**Kick-off memo: mobile milking arm for dairy research**

Dairy institutes keep asking us for a machine on which they can study robotic milking without rebuilding a parlour. We will build it to order, about ten a year, each for a single customer.

The product is a six-axis arm that travels along a rail in a wheeled floor frame. It finds a cow's teats with a depth camera and puts on one teat cup at a time.

Targets:

- Travel along the rail of at least 1 m, with 1 m covered in 8 s.
- The cup held upright, its mouth anywhere from 400 to 600 mm above the floor and 0.6 to 1 m to the side of the rail's centre line.
- Payload of 5 kg at the tool flange, which follows ISO 9409-1-50-4-M6.
- 48 V supply, 1500 W in all. Compressed air at 6 bar is available.
- At most 80 kg without the control box. With the arm folded, the frame passes a 1.2 m gate and is no longer than 2.1 m. Two people roll it, pushing with up to 300 N.
- The grip presses a hand with no more than 140 N (ISO/TS 15066).
- If power or air fails, the arm stays up and the cup stays held. A trapped person or cow can be freed without drive power.
- Splash and low-pressure wash water every day.
- A joint's brake, sensors and electronics can be changed on site with hand tools, with the arm left together.

Customers supply the cup and camera. The cup's shell is 50 mm across and 165 mm long, with a pulse nipple low on its side. The camera measures 90 x 25 x 25 mm and has two M3 threads 45 mm apart.

Build cost should stay under EUR 25,000 without the control box. Processes and suppliers are open.

The designer's answer:

## What the cow and the gate ask for

The worst load is the arm stretched out level with the milking tool on it and a further 5 kg at the flange. I estimate 165 N m at the shoulder's lifting axis, J2, still to be tested.

Rolling gives the second case. If one castor jams against a 300 N push, 330 mm outside the long beam, the frame's corner sees 300 x 0.33 = 99 N m.

## Main choices

| Question | Chosen | Rejected, and why |
|---|---|---|
| Rail drive | Ball screw 20 x 10, 3:1 gearbox | Belt on a 40 mm pulley: 125 mm/s is only 60 rpm, so a 3000 rpm motor needs 50:1 |
| Screw lead | 10 mm: 900 rpm at 150 mm/s | 5 mm: 1500 rpm at 125 mm/s, above the 1350 rpm or so that whirling allows |
| Frame | Cross beams 1000 long, castors at ±460 | Rail beams alone, 260 wide: tips over |
| Cup height | The arm folds | Lift column: J4 need only stand 103 to 303 above J2, which the arm covers |
| J2's gear | Size 32 component set | Size 25 unit: 87 N m. A complete size 32 unit is wider than the barrel |
| Grip | Air with a closing spring | Electric: the force limit would rest on software |
| Housings | Sand castings | Milled: J3's needs a block of about 142 x 124 x 132, 6.3 kg, for under 1 kg of part |

Tipping: about 49 kg stays over the frame, and the loaded arm is 26 kg with a moment of 16.8 kg m about J2. About feet at 460, that is 49 x 0.46 = 22.5 holding against 16.8 - 26 x 0.46 = 4.8 tipping. About a frame edge at 130 it is 6.4 against 13.4.

## A low rail that bears a long arm

The frame is slotted 40 mm profile, sawn and bracketed, so it needs no welding jig. Four braces stiffen its corners. Two size 20 rails lie 220 apart, and the carriage deck is 124 + 30 + 40 = 194 above the floor. The four blocks stand 126 apart along the rail. With the arm turned that way, 165 / 0.126 / 2 gives about 0.65 kN a block from the tilt, against 17.8 kN.

Bolted stops leave 471 + 665 = 1136 of travel.

## One barrel for three large joints, one for three small

The upper arm is 521 between axes and the forearm 394. The large barrels are 124 across, the small ones 82. J1 and J3 share one drive, and J4 to J6 another. J2 keeps the large barrel's diameter, encoders, board and cap.

| Axis | Needs | Reducer rating | Motor, at 70 % efficiency | Brake at the output |
|---|---|---|---|---|
| J1 | Tilt about 170 N m, no lifting | 87 N m; its bearing takes 258 tilting | 1.4 N m | 200 N m |
| J2 | 165 N m (estimate) | 178 | 165/120/0.7 = 1.96 of 2.4 N m | 3.2 x 120 = 384 |
| J3 | 67 N m (estimate) | 87 | 0.96 of 1.4 | 200 |
| J4 | 12.8 N m (estimate) | 10; 14 allowed as a mean | 0.18 of 0.42 | 40 |

J5's lever to the flange is 86, against J4's 126, so it carries less. The load lies close to J6's own axis.

In J2, eight M8 clamp the flexible cup to the hub: 8 x 23 kN x 0.15 x 0.020 m = 552 N m, above the brake's 384. Eight M6 at 13.5 kN carry the torque on. Their heads press on the output flange with over 300 MPa, so that flange alone is 7075; the others are 6061.

The upper arm tube is 100 outside and 94 inside. At 165 N m its wall sees 165,000 / 21,500 = 8 MPa. Stiffness matters more: it bends by less than 0.001 rad, under 1 mm at a metre.

## Holding a cup without hurting a hand

The jaws shut with 2 bar and the spring: 2 x 34 + 60 = 128 N. Without air, the spring's 60 N remain, and the cup's rim also lies on the jaws. Each jaw opens 21, which brings its tip 38.4 from the centre, past the sleeve's 37. The camera's lower edge is 24.5 above the cup's mouth, so it looks over it.

## Pieces and processes at ten machines a year

| Pieces | Material | Process, and what it asks |
|---|---|---|
| Beams, ties, braces | 6063-T6 | Sawn profile; square or 45° cuts |
| Brace brackets, saddles, carriage, nut housing, motor plate, stops | 6061-T6 | Milled |
| Five joint and elbow patterns, seven castings | A356 | Sand cast, then machined; cored rooms, rounded inner corners |
| Base, arm tubes, tool flange, motor housings, output flanges, encoder carriers, J2's bearing carrier and end shield | 6061-T6; J2's output flange 7075-T6 | Turned, drilled or milled |
| Rotor shafts, J2's hub and washer ring | C45 | Turned |
| J2's bearing cover | 42CrMo4 | Turned, drilled |
| Nut strips | S235 | Sawn, tapped |
| Cable tubes | 304; J2's 420 | Turned; J2's hardened and ground for its grease seal |
| Caps, jaws, sleeve, gripper bracket, camera post, bushes, lead holders | PA12 | Printed; steel sleeves take the M6 preload |
| Seam bands, cap gaskets | EPDM, foam | Cut from sleeve and sheet |
| Drive and tool boards | FR4 | Etched and reflowed |

The cost aim decides the castings, the prints without tooling and the repeated joints. Reducers, motors, brakes, encoders, bearings, rails, screw, gripper and castors are catalogue units.

## Wires through the joints, hoses outside

Power, release line and data run from board to board through hollow shafts. Leads are laced to a bush at each end of every cable tube, so neither twist nor weight reaches a contact. The camera cable and two air tubes follow the arm outside in a conduit. With the tool on, their slack limits J4 to 0 to 120°, J5 to -100 to 10° and J6 to ±20°, counted from the pose in which the arm is assembled.

The release line alone feeds brake coils and gate drivers. A battery hand unit on the service socket can therefore open one brake while the motors stay dead. For the rail, its motor's power cable is moved from the control box to the unit's second outlet, which feeds only the brake.

## Building and opening it

1. Bolt the frame on a flat floor. Set the second rail from the first, then fit screw, carriage and drive.
2. Build each joint aside: motor and reducer from the front; brake, encoders and board from the rear.
3. Join the links from the base outward, each on its dowel, and roll the rubber bands over the screws.
4. Plug the boards, close the caps, then fit and calibrate the tool.

For service, the link is propped and four screws free a cap. Board, encoders and brake then come out rearward with hexagon keys and a small spanner; the lead's lacing is cut and tied anew.

## Check against the brief

The camera's housing and the joints' hard stops asked for below are still missing from the model that follows. It isn't released until both are in and the carriage has been freed by hand in a test.

- **Travel:** met, 1000 mm asked: 1136 mm between the stops and a little less between the limit switches.
- **Speed:** met by rating, 150 mm/s, so 1 m takes 6.7 s of the 8 s, which leaves 1.3 s for starting and stopping.
- **Cup position:** met. At the worst height, 600, the straight arm reaches 863 + 296 = 1159 mm. Folded, it comes in to 600 mm with J4 at about 101° of its 120°.
- **Payload 5 kg:** to be tested. J2 has only 7 % in hand, and J4 exceeds its continuous rating. It stays under the allowed mean only while the load's centre lies near the flange face; a few centimetres farther out it passes that too. Such a load must replace the milking tool, not add to it; how far out it may then lie has to be worked out. With the cup alone J4 holds about 7 N m. The flange follows ISO 9409-1-50-4-M6: four M6 on 50, a 31.5 recess and a 6 mm dowel hole.
- **Cup and camera:** met, the sleeve's 50.3 bore takes the 50 shell, and the post's holes are 45 apart.
- **Supply:** to be tested. The arm is held to 1100 W and the rail's steady thrust takes 1500 N x 0.15 m/s = 225 W before losses, but peaks of both together could pass 1500 W. The controller therefore holds the rail drive to the 1500 - 1100 = 400 W that remain, less the release line's 48 V x 1.5 A = 72 W and the control box's own draw: at most 328 W.
- **Mass:** met by estimate, 70.5 kg of the 80 allowed.
- **Gate and length:** met against 1200 and 2100: 1028 wide and 1832 long with the castors swivelled out. Folded along the rail, the arm's joints reach only 164 + 92 = 256 from the centre line.
- **Rolling push:** to be tested. Whether the brace brackets hold a jammed castor's 99 N m without slipping has to be worked out.
- **Grip:** 128 N calculated; to be measured.
- **Power or air loss:** met by calculation for the arm: the brakes hold at least 2.3 times the load. The spring keeps the cup with 60 N, against which the hoses' pull has still to be set.
- **Freeing without power:** provided for at the arm's six joints and at the rail, to be tested with the control box's hand unit. The release line doesn't reach the rail's brake, so the unit has a second outlet for it, at 24 V instead of the battery's 48. The carriage can then be pushed by hand, but each 0.1 N m of drag at the motor takes 0.1 x 3 x 2π / 0.010 = 188 N, so the force has to be measured. If it is too much, the screw is turned at its coupling: there the same drag takes 0.1 x 3 / 0.015 = 20 N, and each turn moves the carriage 10 mm. The jaws must be pulled apart against the spring's 60 N, to be tried with the air dumped.
- **Wash water:** missed at the camera and its plug, which have no cover and must be bagged for washing; elsewhere to be tested. Both need a sealed housing with a clear front and a cable gland; its weight comes on J4, and the depth picture through it has to be tested. Arm joints and links are sealed; the rails and ball screw lie open and need regular grease. If their bare steel still rusts in a wash test, they need covers.
- **Service:** met at J1 and J3, whose lacing ends about 18 mm short of the tube; to be tested at J2 and at J4 to J6, where the lacing sits 3 to 7 mm inside the cable tube and the lead has only 8 mm of slack to lift it out. At J2 the bush reaches 7 below the board's face and the lacing 4 farther, while the tube ends 3.8 below that face: 7 + 4 - 3.8 = 7.2 mm. A bush of 9 would put the lacing 9.2 mm deep, past the slack. Whether the tube takes this slack without chafing has to be tried.
- **Cost:** not costed; the parts and hours have to be priced against the EUR 25,000 before release. Castings, prints, sawn profile and shared joints serve it.

Open weak spots: the arm has no hard stops, so only software limits protect the wires; each joint needs a stop. The pull of milk and pulse hoses on the cup is not in the sizing; it has to be measured and added to J4's load.

design.py (build123d, millimetres) builds the pieces and their assembly, and ends with product, the parts list, where each made piece names the folder of its shop programs. Its other words: bodies: what moves as one, the first standing still; joins: how the copies of a body hold; joints: a tree, each at 0 in the pose drawn; loose: taken away before the rest moves; stops: copies that meet at the end of a range; couples: gears, screws, belts and cables; cables: drawn only; order: each copy with the way it comes from, and how far; show: about six seconds of the product at work; yearly: how many are made in a year; spec: the ratings, loads, sizes and flows of such a product; drives: what moves each axis; tools: tool points with their payload; unit: two parts of one bought reducer or screw. Part 1 of 4:

FILE: design.py
"""Milking robot: a six-axis arm on a castered ball-screw rail, with depth camera, air gripper and teat cup."""
import functools
import math
from contextlib import contextmanager
from types import SimpleNamespace

from build123d import *


LOW = (Align.CENTER, Align.CENTER, Align.MIN)
HIGH = (Align.CENTER, Align.CENTER, Align.MAX)
X, Y, Z = Vector(1, 0, 0), Vector(0, 1, 0), Vector(0, 0, 1)

# ---------------------------------------------------------------- screws
CLEAR = {2.5: 2.9, 3: 3.4, 4: 4.5, 5: 5.5, 6: 6.6, 8: 9}
PITCH = {2.5: 0.45, 3: 0.5, 4: 0.7, 5: 0.8, 6: 1, 8: 1.25, 12: 1}
HEAD = {2.5: 4.5, 3: 5.5, 4: 7, 5: 8.5, 6: 10, 8: 13}
KEY = {2.5: 2, 3: 2.5, 4: 3, 5: 4, 6: 5, 8: 6}
SPOT = {3: 6.5, 4: 8, 5: 10, 6: 11, 8: 14}  # counterbores
HEXAGON = {6: (10, 4, 5.2), 8: (13, 5.3, 6.8)}  # across flats, bolt head, nut
CONE = 2.24  # ISO 10642 head, in thread diameters
SUNK = 0.2  # countersunk heads lie this far under the face
PLAY, WIDE_PLAY = 0.04, 0.1  # off each spigot; the wide one off those of 100 and more, and off the motor housings
BOND, RACE_BOND = 0.05, 0.03  # in bonded seats, and round bearings that are set in retaining compound
LEAD_IN = 0.5
DOWEL_D, PIN_D, DOWEL_L, DOWEL_IN = 4, 2.5, 8, 5  # ISO 2338 dowels that clock the links and the motors

# ---------------------------------------------------------------- frame: 40 x 40 profile, slot 8, one side closed
PROFILE, PROFILE_R, PROFILE_SKIN, PROFILE_BORE = 40, 1.5, 2, 6.8
SLOT, SLOT_LIP, SLOT_ROOM, SLOT_SHOULDER, SLOT_DEEP = 8.2, 4.5, 20.4, 7.2, 12.2
CORNER_VOID = 5.5
FRAME_L, FRAME_W, FRAME_TOP = 1700, 1000, 124
BEAM_Z = FRAME_TOP - PROFILE / 2
GAUGE = 220
LONG_BEAM_L, TIE_L = FRAME_L - 2 * PROFILE, GAUGE - PROFILE
TIES_X = (110, 300, 645, 1055, 1490)
BRACE_L = 268  # on its centre line
BRACKET, BRACKET_W, BRACKET_HOLE, BRACKET_T = 40, 36, 24, 6
WIDE_LEG, WIDE_WEB, WIDE_HOLE = 74, 52, 63  # bracket for the 135 degree corner of a brace
SHARP_NOSE, SHARP_WEB, SHARP_HOLE, SHARP_LEG = 14, 62, 80, 90  # bracket for its 45 degree corner
WINDOW_WALL, WINDOW_RIB = 4, 3  # along the legs of both; at their webs, and between the two windows of the wide one
WINDOW_R = 3.5  # their corners are round
SADDLE_L, SADDLE_WALL, SADDLE_FLOOR, SADDLE_UP, SADDLE_HOLES, SADDLE_PLAY = 64, 7, 12, 30, 36, 0.1
CASTOR_H = FRAME_TOP - PROFILE - SADDLE_FLOOR
CASTOR_PLATE, CASTOR_PLATE_T, CASTOR_HOLES, CASTOR_D, CASTOR_TRAIL = 54, 4, 42, 46, 33
CASTOR_WHEEL, CASTOR_WHEEL_W, CASTOR_SKIRT, CASTOR_Y = 42, 20, 15, 460

# ---------------------------------------------------------------- rail: two size 20 guides and a 20 x 10 ball screw
RAIL_X0, RAIL_L, RAIL_W, RAIL_H, RAIL_WAIST = 94, 1356, 20, 17.5, 14.6
RAIL_PITCH, RAIL_HOLES, RAIL_FIRST, RAIL_SINK = 60, 23, 27, 8.5
STRIP_W, STRIP_T = 14, 5  # tapped strip in the beam's slot
BLOCK_L, BLOCK_STEEL, BLOCK_W, BLOCK_H, BLOCK_GAP, BLOCK_HOLES, BLOCK_X = 77.5, 56, 44, 30, 4.6, (36, 32), 63
CARRIAGE_L, CARRIAGE_W, CARRIAGE_H, CARRIAGE_DECK, CARRIAGE_SINK = 204, 264, 40, 15, 10
CARRIAGE_CHANNEL = 172
CARRIAGE_X, CARRIAGE_Z = 675, FRAME_TOP + BLOCK_H
DECK_Z = CARRIAGE_Z + CARRIAGE_H
SCREW_D, SCREW_LEAD, SCREW_JOURNAL, SCREW_END, SCREW_Z = 20, 10, 15, 12, FRAME_TOP + 30
SUPPORT_W, SUPPORT_TOWER, SUPPORT_H, SUPPORT_FOOT, SUPPORT_HOLES = 80, 41, 49, 26, 60
FLOATING_L, FIXED_L = 20, 25
SCREW_X0, SCREW_X1 = TIES_X[0] + FLOATING_L / 2, TIES_X[-1] - FIXED_L / 2 - 2
JOURNAL_L, DRIVE_END_L = 42, 22
NUT_D, NUT_L, NUT_FLANGE, NUT_FLATS, NUT_FLANGE_T, NUT_PCD = 36, 51, 58, 44, 10, 47
NUT_ANGLES = (0, 45, 135, 180, 225, 315)
NUT_BOX_L, NUT_BOX_W, NUT_BOX_UNDER, NUT_BOX_HOLES = 44, 80, 23, (26, 68)
NUT_BOX_OVER = DECK_Z - CARRIAGE_DECK - SCREW_Z
COUPLING_X, COUPLING_D, COUPLING_L, COUPLING_HUB = 1545, 30, 40, 14
PLATE_X, PLATE_T, PLATE_W, PLATE_H = 1570, 12, 260, 62
GEARBOX, GEARBOX_L, SERVO_L = 60, 66, 150
GEARBOX_PILOT, GEARBOX_PCD, GEARBOX_SHAFT = 40, 52, 14  # face of a size 60 planetary gearbox
STOP_L, STOP_W, STOP_FOOT, STOP_POST, STOP_H, STOP_BOLT_Z, STOP_HOLES = 50, 20, 15, 14, 45, 37, (-42, -27)
STOP_GAP, STOP_BOLT_OUT = 2, 10
TRAVEL = (RAIL_X0 - STOP_GAP + STOP_BOLT_OUT + CARRIAGE_L / 2 - CARRIAGE_X, RAIL_X0 + RAIL_L + STOP_GAP - STOP_BOLT_OUT - CARRIAGE_L / 2 - CARRIAGE_X)
DOG_AT, SWITCH_TOP, HOME_X = (-30, 77), FRAME_TOP + 3, 420  # steel target and inductive switches
LEAD_SADDLES_X, LEAD_PITCH, LEAD_DROP = range(290, 1650, 270), 3.6, 4  # hold the switches' leads under the far beam

# ---------------------------------------------------------------- arm
SHOULDER_H, SHOULDER_OFFSET, UPPER_ARM, ELBOW_OFFSET, FOREARM, WRIST_OFFSET, FLANGE_FACE = 135, 164, 521, 135, 394, 92, 86
UPPER_ARM_LEAN, FOREARM_LEAN = 15.5, 63.5  # from upright, toward -y
SEAM_GAP = 0.5

# J2 lifts the whole arm. In the same barrel it has a size 32 strain wave set on a crossed roller bearing
CROSS_BORE, CROSS_D, CROSS_W, CROSS_PITCH, CROSS_ROLLER, CROSS_Z = 60, 90, 13, 74.2, 4.9, -63.5
CLAMP_GAP = 0.5  # under cover and output flange, so that they bear on the bearing's rings, which may be 0.1 narrow
COLLAR_D, COLLAR_T, CARRIER_BORE, HUB_PILOT, HUB_PILOT_L, HUB_SEAL = 68, 5, 83, 28, 3.5, 25
COVER_BORE, COVER_T, COVER_PCD, COVER_M, COVER_SCREW_L, COVER_WINDOW = 78, 4.5, 97, 3, 12, 9.2
FLEX_D, FLEX_L, FLEX_WALL, FLEX_BOSS, FLEX_BOSS_T, FLEX_BORE = 80.7, 23.8, 1, 52, 6.8, 26
FLEX_PCD, FLEX_SCREWS, FLEX_M, FLEX_SCREW_L = 40, 8, 8, 20  # the screw ring of a size 32 cup
SPLINE_D, SPLINE_W, SPLINE_PILOT, WASHER_D, WASHER_BORE, WASHER_T = 110, 14, 2, 54, 25, 3
WAVE_D, WAVE_W, WAVE_WEB, WAVE_DISH, WAVE_PILOT = 77.2, 13.7, 5, 53, 1.5
FRONT_BEARING, SHIELD_T, SHIELD_BOSS, TUBE_SEAL = SimpleNamespace(name="6807", bore=35, d=47, w=7, inner=38.6), 3, 51, (26, 4)
NEST_W, NEST_DEEP = 10, 3  # the rear coil ends lie in a groove of the motor housing's end wall
FLEX_Z = CROSS_Z + CROSS_W + COLLAR_T + 0.5
SPLINE_Z = FLEX_Z + FLEX_L

# A joint's sizes lie along its axis z, from the axis of its side branch: the output is at -z, the cap at +z, the branch at +x.
LARGE = SimpleNamespace(
    name="Large", size="Large", d=124, branch_d=122, wall=4, blend=6, front=68.5, top=92, seam=51, slant=20,
    band_w=12, band_over=1.5, band_seat=119, band_wall=4, mouth_d=110, mouth_play=WIDE_PLAY, mouth_deep=13, radial_n=8, radial_m=4, radial_l=12, radial_at=6.2,
    # high-torque strain wave unit, size 25
    flange_d=115, flange_t=9, flange_pcd=102, flange_angles=range(0, 360, 30), flange_m=4, flange_l=20, body_d=90, body_deep=27.5, register=28.5, unit_z=-49.5,
    out_d=76, out_pcd=66, out_n=16, out_m=4, out_l=12, out_web=7, shaft_d=35, bore=29, input_d=42, input_z=33.5, input_pcd=35.5, input_m=3, output_face=-70.5,
    # frameless motor 85 x 13 in its own housing
    stator_d=85, stack=13, winding=5.5, gap_d=63, rotor_bore=51, rim=2.2, collar=1.5, hub_l=15, can_d=94, can_flange=4, can_end=9, ring=12, pin_angle=15, notch=16, lead_d=2,
    # rear bearings, brake, encoders and board
    tail_d=25, tail_bore=21, tube_d=20, tube_bore=18, brake_d=80, brake_h=16, brake_pcd=70, brake_l=30, carrier_seat=6.5, encoder_d=45,
    bearing=SimpleNamespace(name="6805", bore=25, d=37, w=7, inner=28.8), tube_bearing=SimpleNamespace(name="6705", bore=25, d=32, w=4, inner=27.2),
    pillar_r=52, pillar=110, board_z=75, board_d=110, board_hole=20, plug_r=49, window_z=0, wire_d=3,
    ratio=100, rated=87, peak=204, speed=150)
LIFT = SimpleNamespace(**vars(LARGE) | dict(
    name="Lift", flange_pcd=100, flange_m=5, flange_l=70, body_d=88, register=SHIELD_T, unit_z=SPLINE_Z + SPLINE_W,
    out_pcd=48, out_n=8, out_m=6, out_l=20, out_web=12, input_z=7, input_pcd=30.5, input_m=2.5, output_face=CROSS_Z,
    # frameless motor 85 x 23, and a stronger brake
    stack=23, hub_l=25, can_d=91, ring=10, brake_h=18, pillar=70, window_z=24,
    ratio=120, rated=178, peak=250))
SMALL = SimpleNamespace(
    name="Small", size="Small", d=82, branch_d=80, wall=3.5, blend=3, front=41.5, top=81, seam=30, slant=25,
    band_w=8, band_over=1.2, band_seat=79, band_wall=2.3, mouth_d=72, mouth_play=PLAY, mouth_deep=10, radial_n=6, radial_m=3, radial_l=8, radial_at=4.5,
    # high-torque strain wave unit, size 14
    flange_d=74, flange_t=7, flange_pcd=64, flange_angles=[22.5 + a for a in range(0, 360, 45)], flange_m=3, flange_l=16, body_d=54, body_deep=26, register=27, unit_z=-24,
    out_d=45, out_pcd=34, out_n=8, out_m=3, out_l=10, out_web=5.5, shaft_d=18, bore=14, input_d=27, input_z=32.5, input_pcd=20.5, input_m=2.5, output_face=-43,
    # frameless motor 50 x 14 in its own housing
    stator_d=50, stack=14, winding=4, gap_d=35, rotor_bore=26, rim=1.6, collar=1, hub_l=15, can_d=58, can_flange=3, can_end=6, ring=12, pin_angle=0, notch=10, lead_d=1.4,
    # rear bearings, brake, encoders and board
    tail_d=15, tail_bore=12, tube_d=11, tube_bore=9, brake_d=52, brake_h=11, brake_pcd=42, brake_l=25, carrier_seat=8.5, encoder_d=34,
    bearing=SimpleNamespace(name="6802", bore=15, d=24, w=5, inner=17.9), tube_bearing=SimpleNamespace(name="6702", bore=15, d=21, w=4, inner=16.8),
    pillar_r=33.2, pillar=75, board_z=65, board_d=71.8, board_hole=13, plug_r=31.8, window_z=0, wire_d=2,
    ratio=100, rated=10, peak=34, speed=180)
PILLAR_ANGLES = (45, 135, 225, 315)
# Common to all joints
SLOTS, POLES = 18, 20
HUB_SCREW_L, HUB_SCREWS, MAGNET_OVER, AIR_GAP, FLAT_DEEP, TUBE_EDGE = 20, 6, 2, 0.6, 0.5, 0.3
PILOT_LIP, BOARD_T, BOARD_EAR, POST, CAP_WALL, CAP_SINK, CAP_SCREW_L, PILLAR_SPOT = 0.7, 1.6, 4, 8, 2.5, 3.5, 8, 7.5
LIP_T, LIP_DEEP, LIP_ROOT, LIP_PLAY, LIP_GAP = 1.6, 4, 5, 0.15, 8  # the cap's spigot
O_RING, O_GROOVE_W, O_GROOVE_DEEP = 1, 0.78, 1.3
SEAL_CORD, SEAL_W, SEAL_DEEP = 1.5, 2, 1.15  # O-rings of the links and of J2's hub, squeezed by 23 %
GASKET_T, GASKET_GAP = 3, 2.1  # closed-cell EPDM, self-adhesive, squeezed by 30 %
BRAKE_ANGLES, BRAKE_PILOT = (0, 120, 240), 1.2
RING_T, RING_GAP, READER_W, READER_H, CARRIER_SKIRT = 4, 0.5, 8, 5.5, 2  # encoders: the read head lies between the two rings
READER_Z = RING_T + 2 * RING_GAP
CARRIER_H = READER_Z + READER_H
MOTOR_ANGLE, SENSOR_ANGLE, COIL_ANGLE, READER_ANGLE = 90, 114, 180, 270  # where the leads rise to the board
# The leads are laced to a tongue at each end of every cable tube and in the links, so that no twist and no weight reaches a contact
WIRE_GAP, TONGUE_L, TONGUE_T, KNOB_L, LACING_W, LACING_T = 0.3, 5, 1.2, 1, 3.5, 0.35
BUSH_HEAD, BUSH_RIM, BUSH_PLAY, BARB, BARB_L, QUILL_GAP, PEG_D, PEG_ANGLE = 1, 1.2, 0.1, 0.35, 1.1, 0.35, 1.8, 45  # the bush in a board
BUSH_SLOT, BUSH_SLOT_ANGLES = 2, (225, 315)
FLANGE_BUSH_HEAD, FLANGE_BUSH_NECK, BUSH_M, BUSH_SCREW_L = 1.5, 3, 2.5, 5
HOLDER_IN, HOLDER_L, HOLDER_FOOT, HOLDER_T = 20, 14, 24, 2.5
for j in (LARGE, LIFT, SMALL):
    j.bush_bore = 3 * j.wire_d + 2 * WIRE_GAP  # three wires side by side
    j.quill = min(3 * j.wire_d, 7)  # so that the lead's slack of 8 lifts J2's lacing out of the cable tube
    j.peg_r = j.board_hole / 2 + 2.7
    j.ear_r = j.tube_d / 2 + 4
    j.room_r = j.d / 2 - j.wall
    j.lip_r = j.room_r + 0.5  # the bore that centres the cap
    j.lip_z = round(j.seam - j.lip_r * math.tan(math.radians(j.slant)) - LIP_DEEP - 2)
    j.mouth_z = -j.front - SEAM_GAP  # where the next link begins
    j.outer_z = j.mouth_z - j.mouth_deep
    j.land = j.band_over + 0.2  # the band's edge runs on it
    j.seat_z = j.unit_z + j.can_flange
    j.ring_z = j.seat_z + j.ring
    j.hub_z = j.unit_z + j.input_z
    j.stack_z = j.hub_z + j.collar + MAGNET_OVER
    j.coil_room_r = j.stator_d / 2 - j.rim + 0.5
    j.wall_z = j.stack_z + j.stack + j.winding + 1.5 - NEST_DEEP * (j is LIFT)
    j.lead_z = j.stack_z + j.stack + j.winding / 2
    j.brake_z = j.wall_z + j.can_end
    j.carrier_z = j.brake_z + j.brake_h
    j.carrier_r = j.brake_d / 2 + 1.5
    j.tail_z = j.carrier_z + RING_T
    j.tube_z = j.carrier_z + CARRIER_H + RING_T + 2 * RING_GAP
    j.pillar_z = j.board_z - j.pillar
    j.post_z = j.board_z + BOARD_T + POST

# Sockets that lie on a board: radius and angle of the mouth, height of the wires, how far the plug stands out and reaches in, and the pitch of its wires.
# Their XT60, Nano-Fit and GH plugs pass the cable tubes with the contacts in; upright on a board they would not fit under the caps.
XT60, NANO_FIT, GH = dict(high=4.2, plug=12, deep=15, pitch=7.2), dict(high=2.6, plug=7, deep=9, pitch=2.5, pegs=3.26, peg_d=1.7), dict(high=2.2, plug=2.5, deep=3, pitch=0)
SOCKETS = {name: SimpleNamespace(r=r, angle=angle, **kind) for name, (r, angle, kind) in {
    "Large tube power": (24, 180, XT60), "Large wrist power": (22, 225, NANO_FIT), "Large tube signal": (16, 270, GH),
    "Large branch power": (31, 0, XT60), "Large branch signal": (45, -19, GH),
    "Small tube power": (15, 180, NANO_FIT), "Small tube signal": (11, 270, GH),
    "Tool power": (15, 180, NANO_FIT), "Tool signal": (11, 90, GH)}.items()}
BOARD_FLAT = 48  # the bus passes the large board's edge here
SIGNAL_ANGLE = -22  # of the socket under a small board
MICRO_FIT_H, MICRO_FIT_PITCH, GH_H = 17.5, 3, 7.5  # sockets with their plugs in, hanging under a small board

SHOULDER_BRANCH = SHOULDER_OFFSET + LARGE.mouth_z
WRIST_BRANCH = WRIST_OFFSET + SMALL.mouth_z
ARM_BRANCH, ARM_RIM = 70, 14
CAST_STOCK, CAST_R = 2.5, 3
POCKET_Z = -30  # J2's branch is cored out down to here on both sides of the barrel
UPPER_D, UPPER_FLANGE_T, UPPER_PCD, UPPER_SCREWS = 100, 8, 112, 12
UPPER_BORE, UPPER_PILOT, UPPER_SEAL, UPPER_SEAL_AT = 94, 6, 97, 3
UPPER_L = UPPER_ARM - 2 * ARM_BRANCH
ELBOW_MOUTH, ELBOW_BRANCH = ELBOW_OFFSET + LARGE.mouth_z, 70
ELBOW_SPIGOT_D, ELBOW_SPIGOT_L, ELBOW_NECK_D, ELBOW_SEAL, ELBOW_SEAL_AT = 68, 34, 56, 65, 10
# Oval sections of the elbow and of its room: x, z at the inside of the bend, x, z at the outside, and half the width.
ELBOW_ROWS = ((61, -54, -61, -54, 61), (60.8, -51, -59, -27, 59), (61.2, -48.5, -52, -1, 56), (62.2, -46, -38, 23, 53), (63.6, -44, -15, 40, 50), (65.4, -42.5, 13, 46, 47), (67.5, -41.5, 42, 44.5, 44), (70, -41, 70, 41, 41))
ELBOW_ROOM_ROWS = ((52.5, -54, -52.5, -54, 52.5), (54, -45, -47, -2.5, 51), (55.5, -41.5, -34, 20, 48), (57, -38.5, -13, 35.5, 45), (58.2, -36.5, 13, 41, 42), (59.5, -35, 38, 39.5, 38.5), (61, -34, 61, 34, 34))
FORE_D = 78
FORE_BORE, FORE_SCREWS, FORE_SCREWS_AT, FORE_LAND = 66, 6, 26, 2
FORE_L = FOREARM - WRIST_BRANCH + SMALL.mouth_deep - ELBOW_BRANCH
BASE_H = SHOULDER_H + LARGE.mouth_z
BASE_D, BASE_FLANGE_H, BASE_BORE, BASE_PCD, BASE_SPOT, BASE_SINK, BASE_TURN = 154, 26, 98, 136, 13.5, 9, -120
BASE_BOLTS, BASE_DOWELS = (30, 120, 210, 300), (165, 255)
BASE_SEAL, BASE_CORD, BASE_GROOVE_W, BASE_GROOVE_DEEP = 103, 2, 2.7, 1.5  # O-ring on the deck
SOCKET_R, SOCKET_Z, SOCKET_PLATE, SOCKET_HOLES, SOCKET_BORE, SOCKET_NOTCH = 58, 21, 36, 28, 23, (50, 42)
SERVICE_ANGLE, SERVICE_R, SERVICE_Z, EARTH_ANGLE, EARTH_R = 55, 75, 15, -28, 76.5
CLIP_W, CLIP_T, CONDUIT_D = 12, 0.8, 16
UPPER_CLIPS, FORE_CLIPS = (176, 374), (ELBOW_BRANCH + FORE_SCREWS_AT, 276)

# ---------------------------------------------------------------- tool: x runs forward from the J5 axis, z is up
ISO_PCD, ISO_RECESS, ISO_BOSS, ISO_BOSS_H, ISO_DOWEL = 50, 31.5, 63, 6, 6  # ISO 9409-1-50-4-M6
TOOL_ROOM, TOOL_LEDGE_Z, TOOL_WELL, TOOL_FLOOR_Z, TOOL_PORT_Z = 66, -68, 44, -71, -60
TOOL_SPOT, TOOL_SPOT_DEEP = 13, 1  # flat seat for the seal ring of the M8 socket
TOOL_BOARD_D, TOOL_BOARD_PCD, TOOL_PLUG = 64, 55, (0, -17)
TOOL_RELIEF, TOOL_RELIEF_D = (-25, 0), 10  # under the power socket's leads
GRIPPER_X, GRIPPER_L, GRIPPER_W, GRIPPER_H, GRIPPER_HOLES = 102, 68, 72, 52, (157, 50)
GUIDE_L, GUIDE_W, GUIDE_H = 16, 112, 48
FINGER_X = GRIPPER_X + GRIPPER_L + GUIDE_L
FINGER_Y, FINGER_T, FINGER_L, FINGER_H, FINGER_HOLES = 12, 14, 40, 20, (203, 218)
FINGER_FOOT, STROKE = 20, 22  # the open tips clear the cup
FORK_T = 10
OVERTRAVEL = 1  # the cup stops each jaw this far short of shut, so that the air's force is on it
LIMITER_D, LIMITER_HEAD, LIMITER_HEAD_T, PRINT_PLAY = 8.5, 12, 1.2, 0.3  # steel sleeves take the screws' preload off the plastic
POST_X, POST_T, POST_W, POST_FOOT, POST_BACK = 180, 10, 80, 8, 146
CAMERA_Z, CAMERA_L, CAMERA_H, CAMERA_DEEP, CAMERA_HOLES = 97, 90, 25, 25, 45  # RealSense D435
CUP_X, SLEEVE_D, SLEEVE_DOWN = 296, 74, 87
SLEEVE_RIM, SLEEVE_LEDGE = 3, 4  # lies on the jaws
RIB_W, RIB_OUT, RIB_Z = 8, 7, (-33, 9)
JAW_H, JAW_T, JAW_ROOT, JAW_WRAP = 50, 9, 46, 62
SHELL_D, SHELL_TOP, SHELL_DOWN, LINER_D, LINER_TOP, NIPPLE_DOWN = 50, 45, 120, 60, 60, 168
SHELL_T, SKIRT_L, BEAD_Z, BEAD, LINER_GRIP = 1.2, 16, 34, 1, 0.4  # the liner's skirt is stretched over the shell, and its bead lies in a rolled groove
AIR_PORTS = ((110, 14), (136, -13))


def polar(r, angle, z=0.0):
    return Vector(r * math.cos(math.radians(angle)), r * math.sin(math.radians(angle)), z)


def spaced(count):
    """Angles of a screw ring, set off by half a step."""
    return [(k + 0.5) * 360 / count for k in range(count)]


def ring(pcd, angles, z=0.0):
    return [polar(pcd / 2, a, z) for a in angles]


def grid(dx, dy, z=0.0):
    return [Vector(sx * dx / 2, sy * dy / 2, z) for sx in (-1, 1) for sy in (-1, 1)]


def frame(origin, z_dir, x_dir=None):
    return Location(Plane(origin=origin, x_dir=x_dir, z_dir=z_dir))


def radial(r, z, angles):
    """Places on a cylinder about z, each looking outward."""
    return [frame(polar(r, a, z), polar(1, a), Z) for a in angles]


def outline(points, plane=Plane.XY):
    """A face from corners (x, y) or rounded corners (x, y, radius)."""
    with BuildSketch(plane) as sketch:
        corners = [tuple(p[:2]) for p in points]
        area = sum(a[0] * b[1] - b[0] * a[1] for a, b in zip(corners, corners[1:] + corners[:1]))
        Polygon(*(corners if area > 0 else corners[::-1]), align=None)
        for p in points:
            if len(p) > 2:
                fillet(sketch.vertices().sort_by_distance((p[0], p[1], 0))[0], p[2])
    return sketch.sketch


def half_section(points):
    """Corners (radius, z) of a round piece, to be revolved about z."""
    return outline(points, Plane.XZ)


def tap_depths(m, grip):
    """Thread and drill depth of a blind hole for a screw that goes in by grip."""
    thread = math.ceil(2 * (grip + 1.5 * PITCH[m])) / 2
    return thread, math.ceil(2 * (thread + 2 * PITCH[m])) / 2


def tapped(m, grip):
    """A blind tapped hole below z = 0."""
    thread, deep = tap_depths(m, grip)
    core = (m - PITCH[m]) / 2
    with BuildPart() as hole:
        revolve(half_section([(0, 1), (m / 2, 1), (m / 2, -thread), (core, -thread), (core, -deep), (0, -deep - 0.4 * core)]), Axis.Z)
    return hole.part


def countersunk(m, deep):
    """A countersunk clearance hole below z = 0."""
    top, bore = CONE * m / 2 + SUNK, CLEAR[m] / 2
    with BuildPart() as hole:
        revolve(half_section([(0, 0.5), (top, 0.5), (top, 0), (bore, bore - top), (bore, -deep), (0, -deep)]), Axis.Z)
    return hole.part


def seal_groove(bore, z):
    """The section of an O-ring's groove about z, in a spigot that sits in this bore."""
    root = bore / 2 - SEAL_DEEP
    return half_section([(root, z - SEAL_W / 2), (bore / 2, z - SEAL_W / 2), (bore / 2, z + SEAL_W / 2), (root, z + SEAL_W / 2)])


def mouth_wall(j):
    return (j.band_seat - j.mouth_d) / 2


def slot_depth(j):
    return j.radial_at + DOWEL_D / 2 + 0.5


def dowel_proud(j):
    """How far the radial dowel stands out of an output flange."""
    return mouth_wall(j) - 0.5


def dowel_hole(d, deep):
    """A blind reamed hole below z = 0."""
    with BuildPart() as hole:
        revolve(half_section([(0, 1), (d / 2, 1), (d / 2, -deep), (0, -deep - 0.3 * d)]), Axis.Z)
    return hole.part


def mouth_cut(j):
    """What is machined off a link's end, below z = 0, to take an output flange: bore, seat of the band, holes of the radial screws, slot of the dowel."""
    r = j.mouth_d / 2
    with BuildPart() as cut:
        revolve(half_section([(0, 0), (r + LEAD_IN, 0), (r, -LEAD_IN), (r, -j.mouth_deep), (0, -j.mouth_deep)]), Axis.Z)
        revolve(half_section([(j.band_seat / 2, 0), (j.d / 2 + 5, 0), (j.d / 2 + 5, -j.band_w), (j.band_seat / 2, -j.band_w)]), Axis.Z)
        with Locations(*radial(j.band_seat / 2, -j.radial_at, spaced(j.radial_n))):
            add(countersunk(j.radial_m, mouth_wall(j) + 1))
        with Locations((j.band_seat / 2, 0, 0)):
            Box(2 * mouth_wall(j) + 2, DOWEL_D + PLAY, slot_depth(j), align=HIGH)
    return cut.part


def radial_grip(j):
    return j.radial_l + SUNK - mouth_wall(j)


# ================================================================ standard parts
def make_cap_screw(m, length):
    with BuildPart() as screw:
        tip = 0.1 * m
        revolve(half_section([(0, -length), (m / 2 - tip, -length), (m / 2, tip - length), (m / 2, 0), (HEAD[m] / 2, 0), (HEAD[m] / 2, m), (0, m)]), Axis.Z)
        with BuildSketch(Plane.XY.offset(m)):
            RegularPolygon(KEY[m] / 2, 6, major_radius=False)
        extrude(amount=-0.55 * m, mode=Mode.SUBTRACT)
    return screw.part


def make_countersunk_screw(m, length):
    with BuildPart() as screw:
        tip, head = 0.1 * m, CONE * m / 2
        revolve(half_section([(0, -length), (m / 2 - tip, -length), (m / 2, tip - length), (m / 2, m / 2 - head), (head, 0), (0, 0)]), Axis.Z)
        with BuildSketch():
            RegularPolygon((KEY[m] - 0.5) / 2, 6, major_radius=False)
        extrude(amount=-0.4 * m, mode=Mode.SUBTRACT)
    return screw.part


def make_hexagon_bolt(m, length):
    with BuildPart() as bolt:
        with BuildSketch():
            RegularPolygon(HEXAGON[m][0] / 2, 6, major_radius=False)
        extrude(amount=HEXAGON[m][1])
        Cylinder(m / 2, length, align=HIGH)
    return bolt.part


def make_hexagon_nut(m):
    with BuildPart() as nut:
        with BuildSketch():
            RegularPolygon(HEXAGON[m][0] / 2, 6, major_radius=False)
            Circle(m / 2, mode=Mode.SUBTRACT)
        extrude(amount=HEXAGON[m][2])
    return nut.part


def make_dowel(d, length):
    with BuildPart() as pin:
        Cylinder(d / 2, length, align=LOW)
        chamfer(pin.edges().filter_by(GeomType.CIRCLE), 0.1 * d)
    return pin.part


def make_set_screw(m, length):
    with BuildPart() as screw:
        tip = 0.12 * m
        revolve(half_section([(0, -length), (m / 2 - tip, -length), (m / 2, tip - length), (m / 2, 0), (0, 0)]), Axis.Z)
        with BuildSketch():
            RegularPolygon(0.26 * m, 6, major_radius=False)
        extrude(amount=-0.6 * m, mode=Mode.SUBTRACT)
    return screw.part


def make_standoff(length):
    with BuildPart() as standoff:
        with BuildSketch():
            RegularPolygon(2.75, 6, major_radius=False, rotation=30)
        extrude(amount=length)
        Cylinder(1.5, 6, align=HIGH)
        with Locations((0, 0, length)):
            Hole(1.5, 6)
    return standoff.part


def make_screw_sleeve(length):
    with BuildPart() as sleeve:
        Cylinder(LIMITER_HEAD / 2, LIMITER_HEAD_T, align=LOW)
        Cylinder(LIMITER_D / 2, length, align=HIGH)
        Hole(CLEAR[6] / 2)
    return sleeve.part


def make_hammer_nut():
    with BuildPart() as nut:
        extrude(outline([(-9.5, 0), (-9.5, -2.5), (-7, -5), (7, -5), (9.5, -2.5), (9.5, 0)], Plane.YZ), 3.9, both=True)
        Box(7.8, 7.8, 2.2, align=LOW)
        Hole(3)
    return nut.part


# ================================================================ frame
def profile_corners():
    """The outline of the profile and its voids; the closed side looks toward +y."""
    h, lip, room = PROFILE / 2, SLOT / 2, SLOT_ROOM / 2
    floor = room - (SLOT_DEEP - SLOT_SHOULDER)
    side = [(room, h - SLOT_SHOULDER, 0.5), (floor, h - SLOT_DEEP, 0.5)]
    half = [(lip, h, 0.5), (lip, h - SLOT_LIP, 0.5), (room, h - SLOT_LIP, 0.5), *side]
    mirrored = lambda points: points + [(-x, y, r) for x, y, r in points[::-1]]
    turned = lambda points, k: points if k == 0 else turned([(-y, x, r) for x, y, r in points], k - 1)
    outer = [(-h, h, PROFILE_R)] + [p for k in (1, 2, 3) for p in turned(mirrored(half) + [(-h, h, PROFILE_R)], k)]
    a, b = h - PROFILE_SKIN - CORNER_VOID, h - PROFILE_SKIN
    voids = [mirrored([(room, b, 0.5), *side])] + [turned([(a, a, 1), (b, a, 1), (b, b, 1), (a, b, 1)], k) for k in range(4)]
    return outer, voids


@functools.cache
def profile_section():
    outer, voids = profile_corners()
    with BuildSketch(Plane.YZ) as section:
        add(outline(outer))
        for void in voids:
            add(outline(void), mode=Mode.SUBTRACT)
        Circle(PROFILE_BORE / 2, mode=Mode.SUBTRACT)
    return section.sketch


def profile_length(length):
    with BuildPart() as beam:
        add(Pos(-length / 2, 0, 0) * extrude(profile_section(), length, dir=X, mode=Mode.PRIVATE))
    return beam.part


def make_long_beam():
    return profile_length(LONG_BEAM_L)


def make_cross_beam():
    return profile_length(FRAME_W)


def make_tie():
    return profile_length(TIE_L)


def make_brace():
    with BuildPart() as brace:
        add(profile_length(BRACE_L + 2 * PROFILE))
        long, short = BRACE_L / 2 + PROFILE * 0.75, BRACE_L / 2 - PROFILE * 0.75
        plan = [(-long, -PROFILE * 0.75), (long, -PROFILE * 0.75), (short, PROFILE * 0.75), (-short, PROFILE * 0.75)]
        extrude(outline(plan), PROFILE, both=True, mode=Mode.INTERSECT)
    return brace.part


def bracket_holes(angle, at, t=BRACKET_T):
    """The two screw seats of a bracket whose legs lie along +x and at the angle."""
    return [frame((at, t, 0), Y, X), frame(polar(at, angle) + polar(t, angle - 90), polar(1, angle - 90), polar(1, angle))]


def bracket_corners(angle, leg):
    """The outline of a brace bracket, from its first leg's corners (along, off the face, radius)."""
    other = lambda u, v, *r: ((p := polar(u, angle) + polar(v, angle - 90)).X, p.Y, *r)
    return leg + [other(*p) for p in leg[::-1] if p[:2] != (0, 0)]


WIDE_CORNERS = bracket_corners(135, [(0, 0), (WIDE_LEG, 0), (WIDE_LEG, BRACKET_T, 1.5), (WIDE_WEB, BRACKET_T, 8)])
SHARP_CORNERS = bracket_corners(45, [(SHARP_NOSE, 0), (SHARP_LEG, 0), (SHARP_LEG, BRACKET_T, 1.5), (SHARP_WEB, BRACKET_T, 7)])


def bracket_windows(angle, web, rib):
    """The triangles between a bracket's legs and its web: one, or two with a rib between."""
    half = math.radians(angle / 2)
    apex, base = WINDOW_WALL / math.sin(half), web * math.cos(half) + BRACKET_T * math.sin(half) - WINDOW_RIB
    wide = (base - apex) * math.tan(half)
    beside_rib = [[(apex + rib / 2 / math.tan(half), s * rib / 2), (base, s * rib / 2), (base, s * wide)] for s in (-1, 1)]
    on = lambda u, v: tuple(polar(u, angle / 2) + polar(v, angle / 2 + 90))[:2]
    return [[(*on(*p), WINDOW_R) for p in corners] for corners in (beside_rib if rib else [[(apex, 0), (base, -wide), (base, wide)]])]


WIDE_WINDOWS, SHARP_WINDOWS = bracket_windows(135, WIDE_WEB, WINDOW_RIB), bracket_windows(45, SHARP_WEB, 0)


def brace_bracket(corners, windows, holes):
    with BuildPart() as bracket:
        extrude(outline(corners), BRACKET_W / 2, both=True)
        for window in windows:
            extrude(outline(window), BRACKET_W, both=True, mode=Mode.SUBTRACT)
        with Locations(*holes):
            Hole(CLEAR[6] / 2, BRACKET_T + 1)
    return bracket.part


def make_wide_bracket():
    return brace_bracket(WIDE_CORNERS, WIDE_WINDOWS, bracket_holes(135, WIDE_HOLE))


def make_sharp_bracket():
    return brace_bracket(SHARP_CORNERS, SHARP_WINDOWS, bracket_holes(45, SHARP_HOLE))


def make_corner_bracket():
    with BuildPart() as bracket:
        extrude(outline([(0, 0), (BRACKET, 0), (BRACKET, BRACKET_T), (BRACKET_T, BRACKET), (0, BRACKET)]), BRACKET_W / 2, both=True)
        with Locations((BRACKET_T, BRACKET_T, 0)):
            Box(BRACKET, BRACKET, BRACKET_W - 7, align=(Align.MIN, Align.MIN, Align.CENTER), mode=Mode.SUBTRACT)
        with Locations(*bracket_holes(90, BRACKET_HOLE)):
            Hole(CLEAR[6] / 2, BRACKET_T + 1)
    return bracket.part


SADDLE_W = PROFILE + 2 * SADDLE_WALL
SADDLE_SEATS = [frame((s * SADDLE_W / 2, y, PROFILE / 2), s * X, Y) for s in (-1, 1) for y in (-SADDLE_HOLES / 2, SADDLE_HOLES / 2)]
CASTOR_GRIP = 10 - CASTOR_PLATE_T


def make_castor_saddle():
    with BuildPart() as saddle:
        with Locations((0, 0, -SADDLE_FLOOR)):
            Box(SADDLE_W, SADDLE_L, SADDLE_FLOOR + SADDLE_UP, align=LOW)
        Box(PROFILE + SADDLE_PLAY, SADDLE_L, SADDLE_UP, align=LOW, mode=Mode.SUBTRACT)
        with Locations(*SADDLE_SEATS):
            Hole(CLEAR[6] / 2, SADDLE_WALL + 1)
        with Locations(*[frame(p, -Z) for p in grid(CASTOR_HOLES, CASTOR_HOLES, -SADDLE_FLOOR)]):
            add(tapped(5, CASTOR_GRIP), mode=Mode.SUBTRACT)
    return saddle.part


def make_castor_plate():
    with BuildPart() as plate:
        with BuildSketch(Plane.XY.offset(CASTOR_H)):
            RectangleRounded(CASTOR_PLATE, CASTOR_PLATE, 5)
            with Locations(*grid(CASTOR_HOLES, CASTOR_HOLES)):
                Circle(CLEAR[5] / 2, mode=Mode.SUBTRACT)
        extrude(amount=-CASTOR_PLATE_T)
    return plate.part


def make_castor_body():
    top, axle, r = CASTOR_H - CASTOR_PLATE_T, CASTOR_WHEEL / 2, CASTOR_D / 2
    nose, cheek, shoulder = CASTOR_TRAIL + 11, CASTOR_WHEEL_W / 2 + 5, top - 17.5
    with BuildPart() as body:
        with BuildSketch():
            Circle(r)
            flank = polar(r, 79)
            Polygon((flank.X, -flank.Y), (nose, -cheek), (nose, cheek), (flank.X, flank.Y), align=None)
        extrude(amount=shoulder)
        side = [(-r - 1, CASTOR_SKIRT), (CASTOR_TRAIL - 14, CASTOR_SKIRT), (CASTOR_TRAIL - 8, axle - 10, 6), (nose, axle - 10, 10), (nose - 2, shoulder, 10), (-r - 1, shoulder)]
        extrude(outline(side, Plane.XZ), r + 1, both=True, mode=Mode.INTERSECT)
        revolve(half_section([(0, shoulder), (r, shoulder), (r - 1, top - 6, 7), (r - 9, top - 6), (r - 9, top - 4), (r - 4, top - 4), (r - 4, top), (0, top)]), Axis.Z)  # crown and swivel race
        with Locations(frame((CASTOR_TRAIL, 0, axle), Y)):
            Cylinder(axle + 1.5, CASTOR_WHEEL_W + 1, mode=Mode.SUBTRACT)
            Hole(3)
        with Locations((-r, 0, 40)):  # window of the levelling wheel
            Box(14, 2 * r, 9, mode=Mode.SUBTRACT)
        Cylinder(4, 34, align=LOW, mode=Mode.SUBTRACT)
    return body.part


def make_castor_wheel():
    with BuildPart() as wheel:
        with Locations(frame((CASTOR_TRAIL, 0, CASTOR_WHEEL / 2), Y)):
            Cylinder(CASTOR_WHEEL / 2, CASTOR_WHEEL_W)
            fillet(wheel.edges().filter_by(GeomType.CIRCLE), 3)
            Cylinder(3, CASTOR_WHEEL_W + 15)
    return wheel.part


def make_castor_foot():
    with BuildPart() as foot:
        revolve(half_section([(0, 0), (16.5, 0, 2), (16.5, 6), (11, 11), (11, CASTOR_SKIRT), (4, CASTOR_SKIRT), (4, 30), (0, 30)]), Axis.Z)
    return foot.part


# ================================================================ rail
RAIL_HOLES_X = [RAIL_FIRST + k * RAIL_PITCH for k in range(RAIL_HOLES)]


def rail_section(play):
    w, n, h = RAIL_W / 2 + play, RAIL_WAIST / 2 + play, RAIL_H
    half = [(w, -play), (w, h * 0.45), (n, h * 0.58), (n, h * 0.68), (w, h * 0.8), (w, h * 0.95 + play), (w - h * 0.05, h + play)]
    return outline(half + [(-y, z) for y, z in half[::-1]], Plane.YZ)


def make_guide_rail():
    with BuildPart() as rail:
        extrude(rail_section(0), RAIL_L, dir=X)
        with Locations(*[(x, 0, RAIL_H) for x in RAIL_HOLES_X]):
            CounterBoreHole(3, 4.75, RAIL_SINK, RAIL_H)
    return rail.part


def make_nut_strip():
    with BuildPart() as strip:
        Box(RAIL_L, STRIP_W, STRIP_T, align=(Align.MIN, Align.CENTER, Align.MAX))
        with Locations(*[(x, 0, 0) for x in RAIL_HOLES_X]):
            Hole(2.5, STRIP_T)
    return strip.part


def make_guide_block():
    with BuildPart() as block:
        with Locations((0, 0, BLOCK_H)):
            Box(BLOCK_STEEL, BLOCK_W, BLOCK_H - BLOCK_GAP, align=HIGH)
        chamfer(block.edges().filter_by(Axis.X).group_by(Axis.Z)[-1], 0.6)
        extrude(rail_section(0.1), BLOCK_L, both=True, mode=Mode.SUBTRACT)
        with Locations(*grid(*BLOCK_HOLES, BLOCK_H)):
            Hole(2.5, 6)
    return block.part


def make_block_wipers():
    """Both end caps, with the grease nipple at +x."""
    with BuildPart() as caps:
        with Locations((0, 0, BLOCK_GAP)):
            Box(BLOCK_L, BLOCK_W - 1, BLOCK_H - BLOCK_GAP - 1, align=LOW)
            Box(BLOCK_STEEL, BLOCK_W, BLOCK_H, align=LOW, mode=Mode.SUBTRACT)
        extrude(rail_section(0.1), BLOCK_L, both=True, mode=Mode.SUBTRACT)
        with Locations(frame((BLOCK_L / 2, 0, 23.5), X)):
            Cylinder(3.5, 3, align=LOW)
            Cylinder(2.5, 8, align=LOW)
    return caps.part


BLOCK_SCREWS = [Vector(sx * BLOCK_X, sy * GAUGE / 2, 0) + p for sx in (-1, 1) for sy in (-1, 1) for p in grid(*BLOCK_HOLES)]
DECK_BOLTS = ring(BASE_PCD, [a + BASE_TURN for a in BASE_BOLTS])
DECK_DOWELS = ring(BASE_PCD, [a + BASE_TURN for a in BASE_DOWELS])
NUT_BOX_SINK, DOWEL_DEEP = 7, 8


def make_carriage():
    with BuildPart() as carriage:
        Box(CARRIAGE_L, CARRIAGE_W, CARRIAGE_H, align=LOW)
        Box(CARRIAGE_L, CARRIAGE_CHANNEL, CARRIAGE_H - CARRIAGE_DECK, align=LOW, mode=Mode.SUBTRACT)
        with Locations((0, 0, CARRIAGE_H)):
            with Locations(*BLOCK_SCREWS):
                CounterBoreHole(CLEAR[5] / 2, SPOT[5] / 2, CARRIAGE_SINK)
            with Locations(*grid(*NUT_BOX_HOLES)):
                CounterBoreHole(CLEAR[6] / 2, SPOT[6] / 2, NUT_BOX_SINK)
            with Locations(*DECK_BOLTS, DOG_AT):
                Hole(4)
            with Locations(*DECK_DOWELS):
                Hole(3, DOWEL_DEEP)
    return carriage.part


NUT_BOX_GRIP, NUT_GRIP = 20 - (CARRIAGE_DECK - NUT_BOX_SINK), 20 - NUT_FLANGE_T
NUT_SCREWS = [Vector(NUT_BOX_L / 2, p.X, p.Y) for p in ring(NUT_PCD, NUT_ANGLES)]


def make_nut_housing():
    with BuildPart() as box:
        with Locations((0, 0, NUT_BOX_OVER)):
            Box(NUT_BOX_L, NUT_BOX_W, NUT_BOX_OVER + NUT_BOX_UNDER, align=HIGH)
        with Locations(frame((NUT_BOX_L / 2, 0, 0), X)):
            CounterSinkHole((NUT_D + PLAY) / 2, NUT_D / 2 + LEAD_IN, counter_sink_angle=90)
        with Locations(*[frame(p, X) for p in NUT_SCREWS]):
            add(tapped(6, NUT_GRIP), mode=Mode.SUBTRACT)
        with Locations(*grid(*NUT_BOX_HOLES, NUT_BOX_OVER)):
            add(tapped(6, NUT_BOX_GRIP), mode=Mode.SUBTRACT)
    return box.part


def make_ball_screw():
    """Along z from the shoulder at the floating end."""
    length, r, journal = SCREW_X1 - SCREW_X0, SCREW_D / 2, SCREW_JOURNAL / 2
    tracks = [(r - deep, z + dz) for z in range(SCREW_LEAD, int(length) - 5, SCREW_LEAD) for deep, dz in ((0, -2), (1.4, 0), (0, 2))]
    end = length + JOURNAL_L
    with BuildPart() as screw:
        revolve(half_section([(0, -16), (journal, -16), (journal, 0), (r, 0), *tracks, (r, length), (journal, length), (journal, end),
                              (SCREW_END / 2, end), (SCREW_END / 2, end + DRIVE_END_L), (0, end + DRIVE_END_L)]), Axis.Z)
    return screw.part


def make_ball_nut():
    with BuildPart() as nut:
        Cylinder(NUT_FLANGE / 2, NUT_FLANGE_T, align=LOW)
        Box(NUT_FLANGE, NUT_FLATS, NUT_FLANGE_T, align=LOW, mode=Mode.INTERSECT)
        with Locations(*ring(NUT_PCD, NUT_ANGLES)):
            Hole(CLEAR[6] / 2)
        Cylinder(NUT_D / 2, NUT_L - NUT_FLANGE_T, align=HIGH)
        Hole(SCREW_D / 2 + 0.2)
    return nut.part


def make_screw_support(length):
    """A support block about the screw's axis x, with the outer rings of its bearings."""
    foot, tower, low = SUPPORT_W / 2, SUPPORT_TOWER / 2, FRAME_TOP - SCREW_Z
    half = [(foot, low), (foot, low + SUPPORT_FOOT), (tower, low + SUPPORT_FOOT), (tower, low + SUPPORT_H, 2)]
    with BuildPart() as block:
        extrude(outline(half + [(-p[0], *p[1:]) for p in half[::-1]], Plane.YZ), length / 2, both=True)
        with Locations(frame((0, 0, 0), X)):
            Hole(11.05)
            Cylinder(13.05, 6.1, mode=Mode.SUBTRACT)
        with Locations(*[(0, s * SUPPORT_HOLES / 2, 0) for s in (-1, 1)]):
            Hole(CLEAR[6] / 2)
    return block.part


def make_support_races(length):
    """The inner rings and spacers of a screw support."""
    with BuildPart() as races:
        Cylinder(11, length)
        Cylinder(13, 6)
        Hole(SCREW_JOURNAL / 2)
    return races.part


def make_lock_nut():
    with BuildPart() as nut:
        with BuildSketch():
            RectangleRounded(22, 22, 5)
            Circle(SCREW_JOURNAL / 2, mode=Mode.SUBTRACT)
        extrude(amount=8)
    return nut.part


def coupling_sectors(angles, width, z0, z1):
    with BuildPart() as sectors:
        for a in angles:
            section = Rot(0, 0, a - width / 2) * half_section([(8, z0), (COUPLING_D / 2, z0), (COUPLING_D / 2, z1), (8, z1)])
            revolve(section, Axis.Z, width)
    return sectors.part


COUPLING_SEAT = frame((5, 10.5, 14.5), X)


def make_coupling_hub(bore):
    jaw = COUPLING_L / 2 - COUPLING_HUB
    with BuildPart() as hub:
        with Locations((0, 0, jaw)):
            Cylinder(COUPLING_D / 2, COUPLING_HUB, align=LOW)
        add(coupling_sectors((0, 180), 50, 1 - jaw, jaw))
        Hole(bore / 2)
        with Locations((0, 0, jaw + 3)):  # clamping slit
            Box(1.2, COUPLING_D, COUPLING_HUB, align=(Align.CENTER, Align.MIN, Align.MIN), mode=Mode.SUBTRACT)
        with Locations(COUPLING_SEAT):
            Cylinder(3, 10, align=LOW, mode=Mode.SUBTRACT)
            Cylinder(CLEAR[3] / 2, 5, align=HIGH, mode=Mode.SUBTRACT)
            Hole(1.5)
    return hub.part

def make_coupling_spider():
    jaw = COUPLING_L / 2 - COUPLING_HUB
    with BuildPart() as spider:
        add(coupling_sectors((45, 135, 225, 315), 40, -jaw, jaw))
        Cylinder(8, 2 * jaw)
        Hole(GEARBOX_SHAFT / 2 + 0.3)
    return spider.part


PLATE_AXIS = SCREW_Z - FRAME_TOP
GEARBOX_SCREWS = ring(GEARBOX_PCD, spaced(4))
PLATE_BOLTS = [Vector(s * GAUGE / 2, BRACKET_HOLE - PLATE_AXIS, 0) for s in (-1, 1)]


def make_motor_plate():
    with BuildPart() as plate:
        with Locations((0, PLATE_H / 2 - PLATE_AXIS, 0)):
            Box(PLATE_W, PLATE_H, PLATE_T, align=HIGH)
        CounterSinkHole((GEARBOX_PILOT + PLAY) / 2, GEARBOX_PILOT / 2 + LEAD_IN, counter_sink_angle=90)
        with Locations(*GEARBOX_SCREWS):
            Hole(CLEAR[5] / 2)
        with Locations(*PLATE_BOLTS):
            Hole(CLEAR[6] / 2)
    return plate.part


def make_rail_gearbox():
    with BuildPart() as gearbox:
        Cylinder(GEARBOX / 2 - 0.5, GEARBOX_L - 20, align=LOW)
        Cylinder(GEARBOX_PILOT / 2, 3, align=HIGH)
        with Locations(*GEARBOX_SCREWS):
            Cylinder(2.5, 10, align=LOW, mode=Mode.SUBTRACT)
        with Locations((0, 0, -3)):
            Cylinder(GEARBOX_SHAFT / 2 + 0.05, 33, align=LOW, mode=Mode.SUBTRACT)
        with Locations((0, 0, 15)):
            Cylinder(12.05, 10.1, mode=Mode.SUBTRACT)
    return gearbox.part


def make_rail_motor_shaft():
    with BuildPart() as shaft:
        with Locations((0, 0, 29)):
            Cylinder(GEARBOX_SHAFT / 2, 29 + PLATE_X + PLATE_T - COUPLING_X - 4, align=HIGH)
        with Locations((0, 0, 15)):
            Cylinder(12, 10)
    return shaft.part


SERVO_PLUGS = (GEARBOX_L + 78, GEARBOX_L + 112)


def make_rail_motor():
    with BuildPart() as motor:
        with BuildSketch(Plane.XY.offset(GEARBOX_L - 20)):
            RectangleRounded(GEARBOX, GEARBOX - 1, 5)
        extrude(amount=28)
        with BuildSketch(Plane.XY.offset(GEARBOX_L + 8)) as body:
            Rectangle(GEARBOX, GEARBOX - 1)
            chamfer(body.vertices(), 9)
        extrude(amount=SERVO_L - 34)
        with BuildSketch(Plane.XY.offset(GEARBOX_L + SERVO_L - 26)):
            RectangleRounded(GEARBOX - 6, GEARBOX - 8, 10)
        extrude(amount=26)
        with Locations(*[(-GEARBOX / 2, 0, z) for z in SERVO_PLUGS]):  # power and encoder outlets
            Box(16, 22, 20)
    return motor.part


STOP_CORNERS = [(-STOP_L, 0), (0, 0), (0, STOP_H, 3), (-STOP_POST, STOP_H, 3), (-STOP_POST, STOP_FOOT, 6.5), (-STOP_L, STOP_FOOT, 2)]
STOP_SEAT = 7


def make_end_stop():
    with BuildPart() as stop:
        extrude(outline(STOP_CORNERS, Plane.XZ), STOP_W / 2, both=True)
        with Locations(*[(x, 0, STOP_FOOT) for x in STOP_HOLES]):
            CounterBoreHole(CLEAR[6] / 2, SPOT[6] / 2, STOP_FOOT - STOP_SEAT)
        with Locations(frame((0, 0, STOP_BOLT_Z), X)):
            Hole(3, STOP_POST)
    return stop.part


SWITCH_T = 22


def make_limit_switch():
    """Stands on a beam's side at z = 0, and senses toward +y."""
    top = SWITCH_TOP - BEAM_Z
    with BuildPart() as switch:
        with Locations((0, top, 0)):
            Box(20, top + 9, 7, align=(Align.CENTER, Align.MAX, Align.MIN))
            Box(20, top - 8, SWITCH_T, align=(Align.CENTER, Align.MAX, Align.MIN))
        Hole(CLEAR[6] / 2)
    return switch.part


def make_cable_saddle():
    with BuildPart() as saddle:
        Box(16, 20, 1.5, align=HIGH)
        Box(8, 15, 2 * LEAD_DROP, align=HIGH)
        with Locations((0, 0, -LEAD_DROP)):
            Box(8, 12, 4.5, mode=Mode.SUBTRACT)
    return saddle.part

# ================================================================ arm: castings and links
def cap_plane(j):
    """The slanted seam between a housing and its cap."""
    return Plane(origin=(0, 0, j.seam), x_dir=Y, z_dir=(-math.sin(math.radians(j.slant)), 0, math.cos(math.radians(j.slant))))


def branch_end(length):
    return frame((length, 0, 0), X, Z)


def creases(part):
    return [e for e in part.edges() if e.geom_type not in (GeomType.LINE, GeomType.CIRCLE)]


def housing_body(j, length):
    """Barrel and side branch with their blend, longer than the casting."""
    with BuildPart() as tee:
        Cylinder(j.d / 2, 2 * j.top + 60, rotation=(0, 0, 180))
        with Locations(branch_end(0)):
            Cylinder(j.branch_d / 2, length + 30, align=LOW)
        fillet(creases(tee.part), j.blend)
    return tee.part


def housing_room(j, length, neck_r, room_r, stock=0):
    """The cored room behind the seat ring, with the cable window into the branch; stock is left in the cap's bore."""
    sill, wall = j.ring_z + 4, j.d / 2 + 1
    cap_bore = [(j.room_r, j.lip_z), (j.lip_r - stock, j.lip_z + stock), (j.lip_r - stock, j.top + 30)]
    behind_rim = [(room_r, 0), (room_r, length - ARM_RIM, CAST_R), (neck_r, length - ARM_RIM)] if room_r else [(neck_r, 0)]
    with BuildPart() as room:
        revolve(branch_end(0) * half_section([(0, 0), *behind_rim, (neck_r, wall + CAST_R), (0, wall + CAST_R)]), Axis.X)
        split(bisect_by=Plane.XY.offset(POCKET_Z if j is LIFT else sill), keep=Keep.TOP)
        if j is LIFT:  # the barrel's wall stands in the room up to the sill, and carries the seat ring
            revolve(Rot(0, 0, 180) * half_section([(0, -j.front), (j.d / 2, -j.front), (j.d / 2, sill, CAST_R), (0, sill)]), Axis.Z, mode=Mode.SUBTRACT)
            fillet(room.edges(Select.NEW).filter_by_position(Axis.X, CAST_R, length), CAST_R)
        revolve(branch_end(0) * half_section([(0, wall), (neck_r, wall, CAST_R), (neck_r, length + 30), (0, length + 30)]), Axis.X)
        revolve(Rot(0, 0, 180) * half_section([(0, j.ring_z), (j.room_r, j.ring_z, 3), *cap_bore, (0, j.top + 30)]), Axis.Z)
    return room.part


def motor_pin(j):
    return Pos(polar(j.flange_pcd / 2, j.pin_angle, j.seat_z)) * Rot(180, 0, 0)


def joint_housing(j, length, neck_r, room_r):
    bore, groove, blend = j.can_d / 2, j.can_d / 2 + O_GROOVE_W, j.d / 2 + j.blend + 1
    with BuildPart() as housing:
        add(housing_body(j, length))
        split(bisect_by=cap_plane(j), keep=Keep.BOTTOM)
        split(bisect_by=Plane.XY.offset(-j.front), keep=Keep.TOP)
        split(bisect_by=Plane.YZ.offset(length), keep=Keep.BOTTOM)
        add(housing_room(j, length, neck_r, room_r), mode=Mode.SUBTRACT)
        revolve(half_section([(0, -j.front), (j.room_r, -j.front), (j.room_r, j.seat_z), (groove, j.seat_z), (groove, j.seat_z + O_GROOVE_DEEP),
                              (bore, j.seat_z + O_GROOVE_DEEP), (bore, j.ring_z), (0, j.ring_z)]), Axis.Z, mode=Mode.SUBTRACT)
        revolve(half_section([(j.band_seat / 2, -j.front), (blend, -j.front), (blend, j.land - j.front), (j.band_seat / 2, j.land - j.front)]), Axis.Z, mode=Mode.SUBTRACT)
        with Locations(*ring(j.flange_pcd, j.flange_angles, j.ring_z)):
            Hole(j.flange_m / 2, j.ring)
        with Locations(motor_pin(j)):
            add(dowel_hole(PIN_D, DOWEL_IN + 1), mode=Mode.SUBTRACT)
        with Locations(*ring(2 * j.pillar_r, PILLAR_ANGLES, j.ring_z + 4)):
            CounterBoreHole(1.5, PILLAR_SPOT / 2, j.ring_z + 4 - j.pillar_z, j.ring + 4)
    return housing.part


SHOULDER_CORE = (LARGE, SHOULDER_BRANCH, LARGE.mouth_d / 2 - CAST_STOCK, 0)
ARM_CORE = (LARGE, ARM_BRANCH, UPPER_D / 2 - CAST_STOCK, LARGE.branch_d / 2 - LARGE.wall - 0.5)
LIFT_CORE = (LIFT, *ARM_CORE[1:])
WRIST_CORE = (SMALL, WRIST_BRANCH, SMALL.mouth_d / 2 - CAST_STOCK, 0)
UPPER_GRIP = 16 + SUNK - UPPER_FLANGE_T
UPPER_DOWEL = branch_end(ARM_BRANCH) * Pos(UPPER_PCD / 2, 0, 0)


def make_shoulder_housing():
    with BuildPart() as housing:
        add(joint_housing(*SHOULDER_CORE))
        add(branch_end(SHOULDER_BRANCH) * mouth_cut(LARGE), mode=Mode.SUBTRACT)
    return housing.part


def make_wrist_housing():
    with BuildPart() as housing:
        add(joint_housing(*WRIST_CORE))
        add(branch_end(WRIST_BRANCH) * mouth_cut(SMALL), mode=Mode.SUBTRACT)
    return housing.part


def make_arm_housing(core):
    with BuildPart() as housing:
        add(joint_housing(*core))
        with Locations(UPPER_DOWEL):
            add(dowel_hole(DOWEL_D, DOWEL_IN + 1), mode=Mode.SUBTRACT)
        with Locations(branch_end(ARM_BRANCH)):
            Cylinder(UPPER_D / 2, UPPER_PILOT + 1, align=HIGH, mode=Mode.SUBTRACT)
            Cone(UPPER_D / 2 - LEAD_IN, UPPER_D / 2 + LEAD_IN, 2 * LEAD_IN, align=HIGH, mode=Mode.SUBTRACT)
            with Locations(*ring(UPPER_PCD, spaced(UPPER_SCREWS))):
                add(tapped(4, UPPER_GRIP), mode=Mode.SUBTRACT)
    return housing.part


ELBOW_END = frame((0, 0, -ELBOW_MOUTH), -Z, X)
ELBOW_HOLES = [branch_end(ELBOW_BRANCH) * p for p in radial((ELBOW_SPIGOT_D - PLAY) / 2, FORE_SCREWS_AT, spaced(FORE_SCREWS))]
FORE_PIN_R = (FORE_D + ELBOW_SPIGOT_D) / 4
ELBOW_PIN = branch_end(ELBOW_BRANCH) * Pos(FORE_PIN_R, 0, 0)
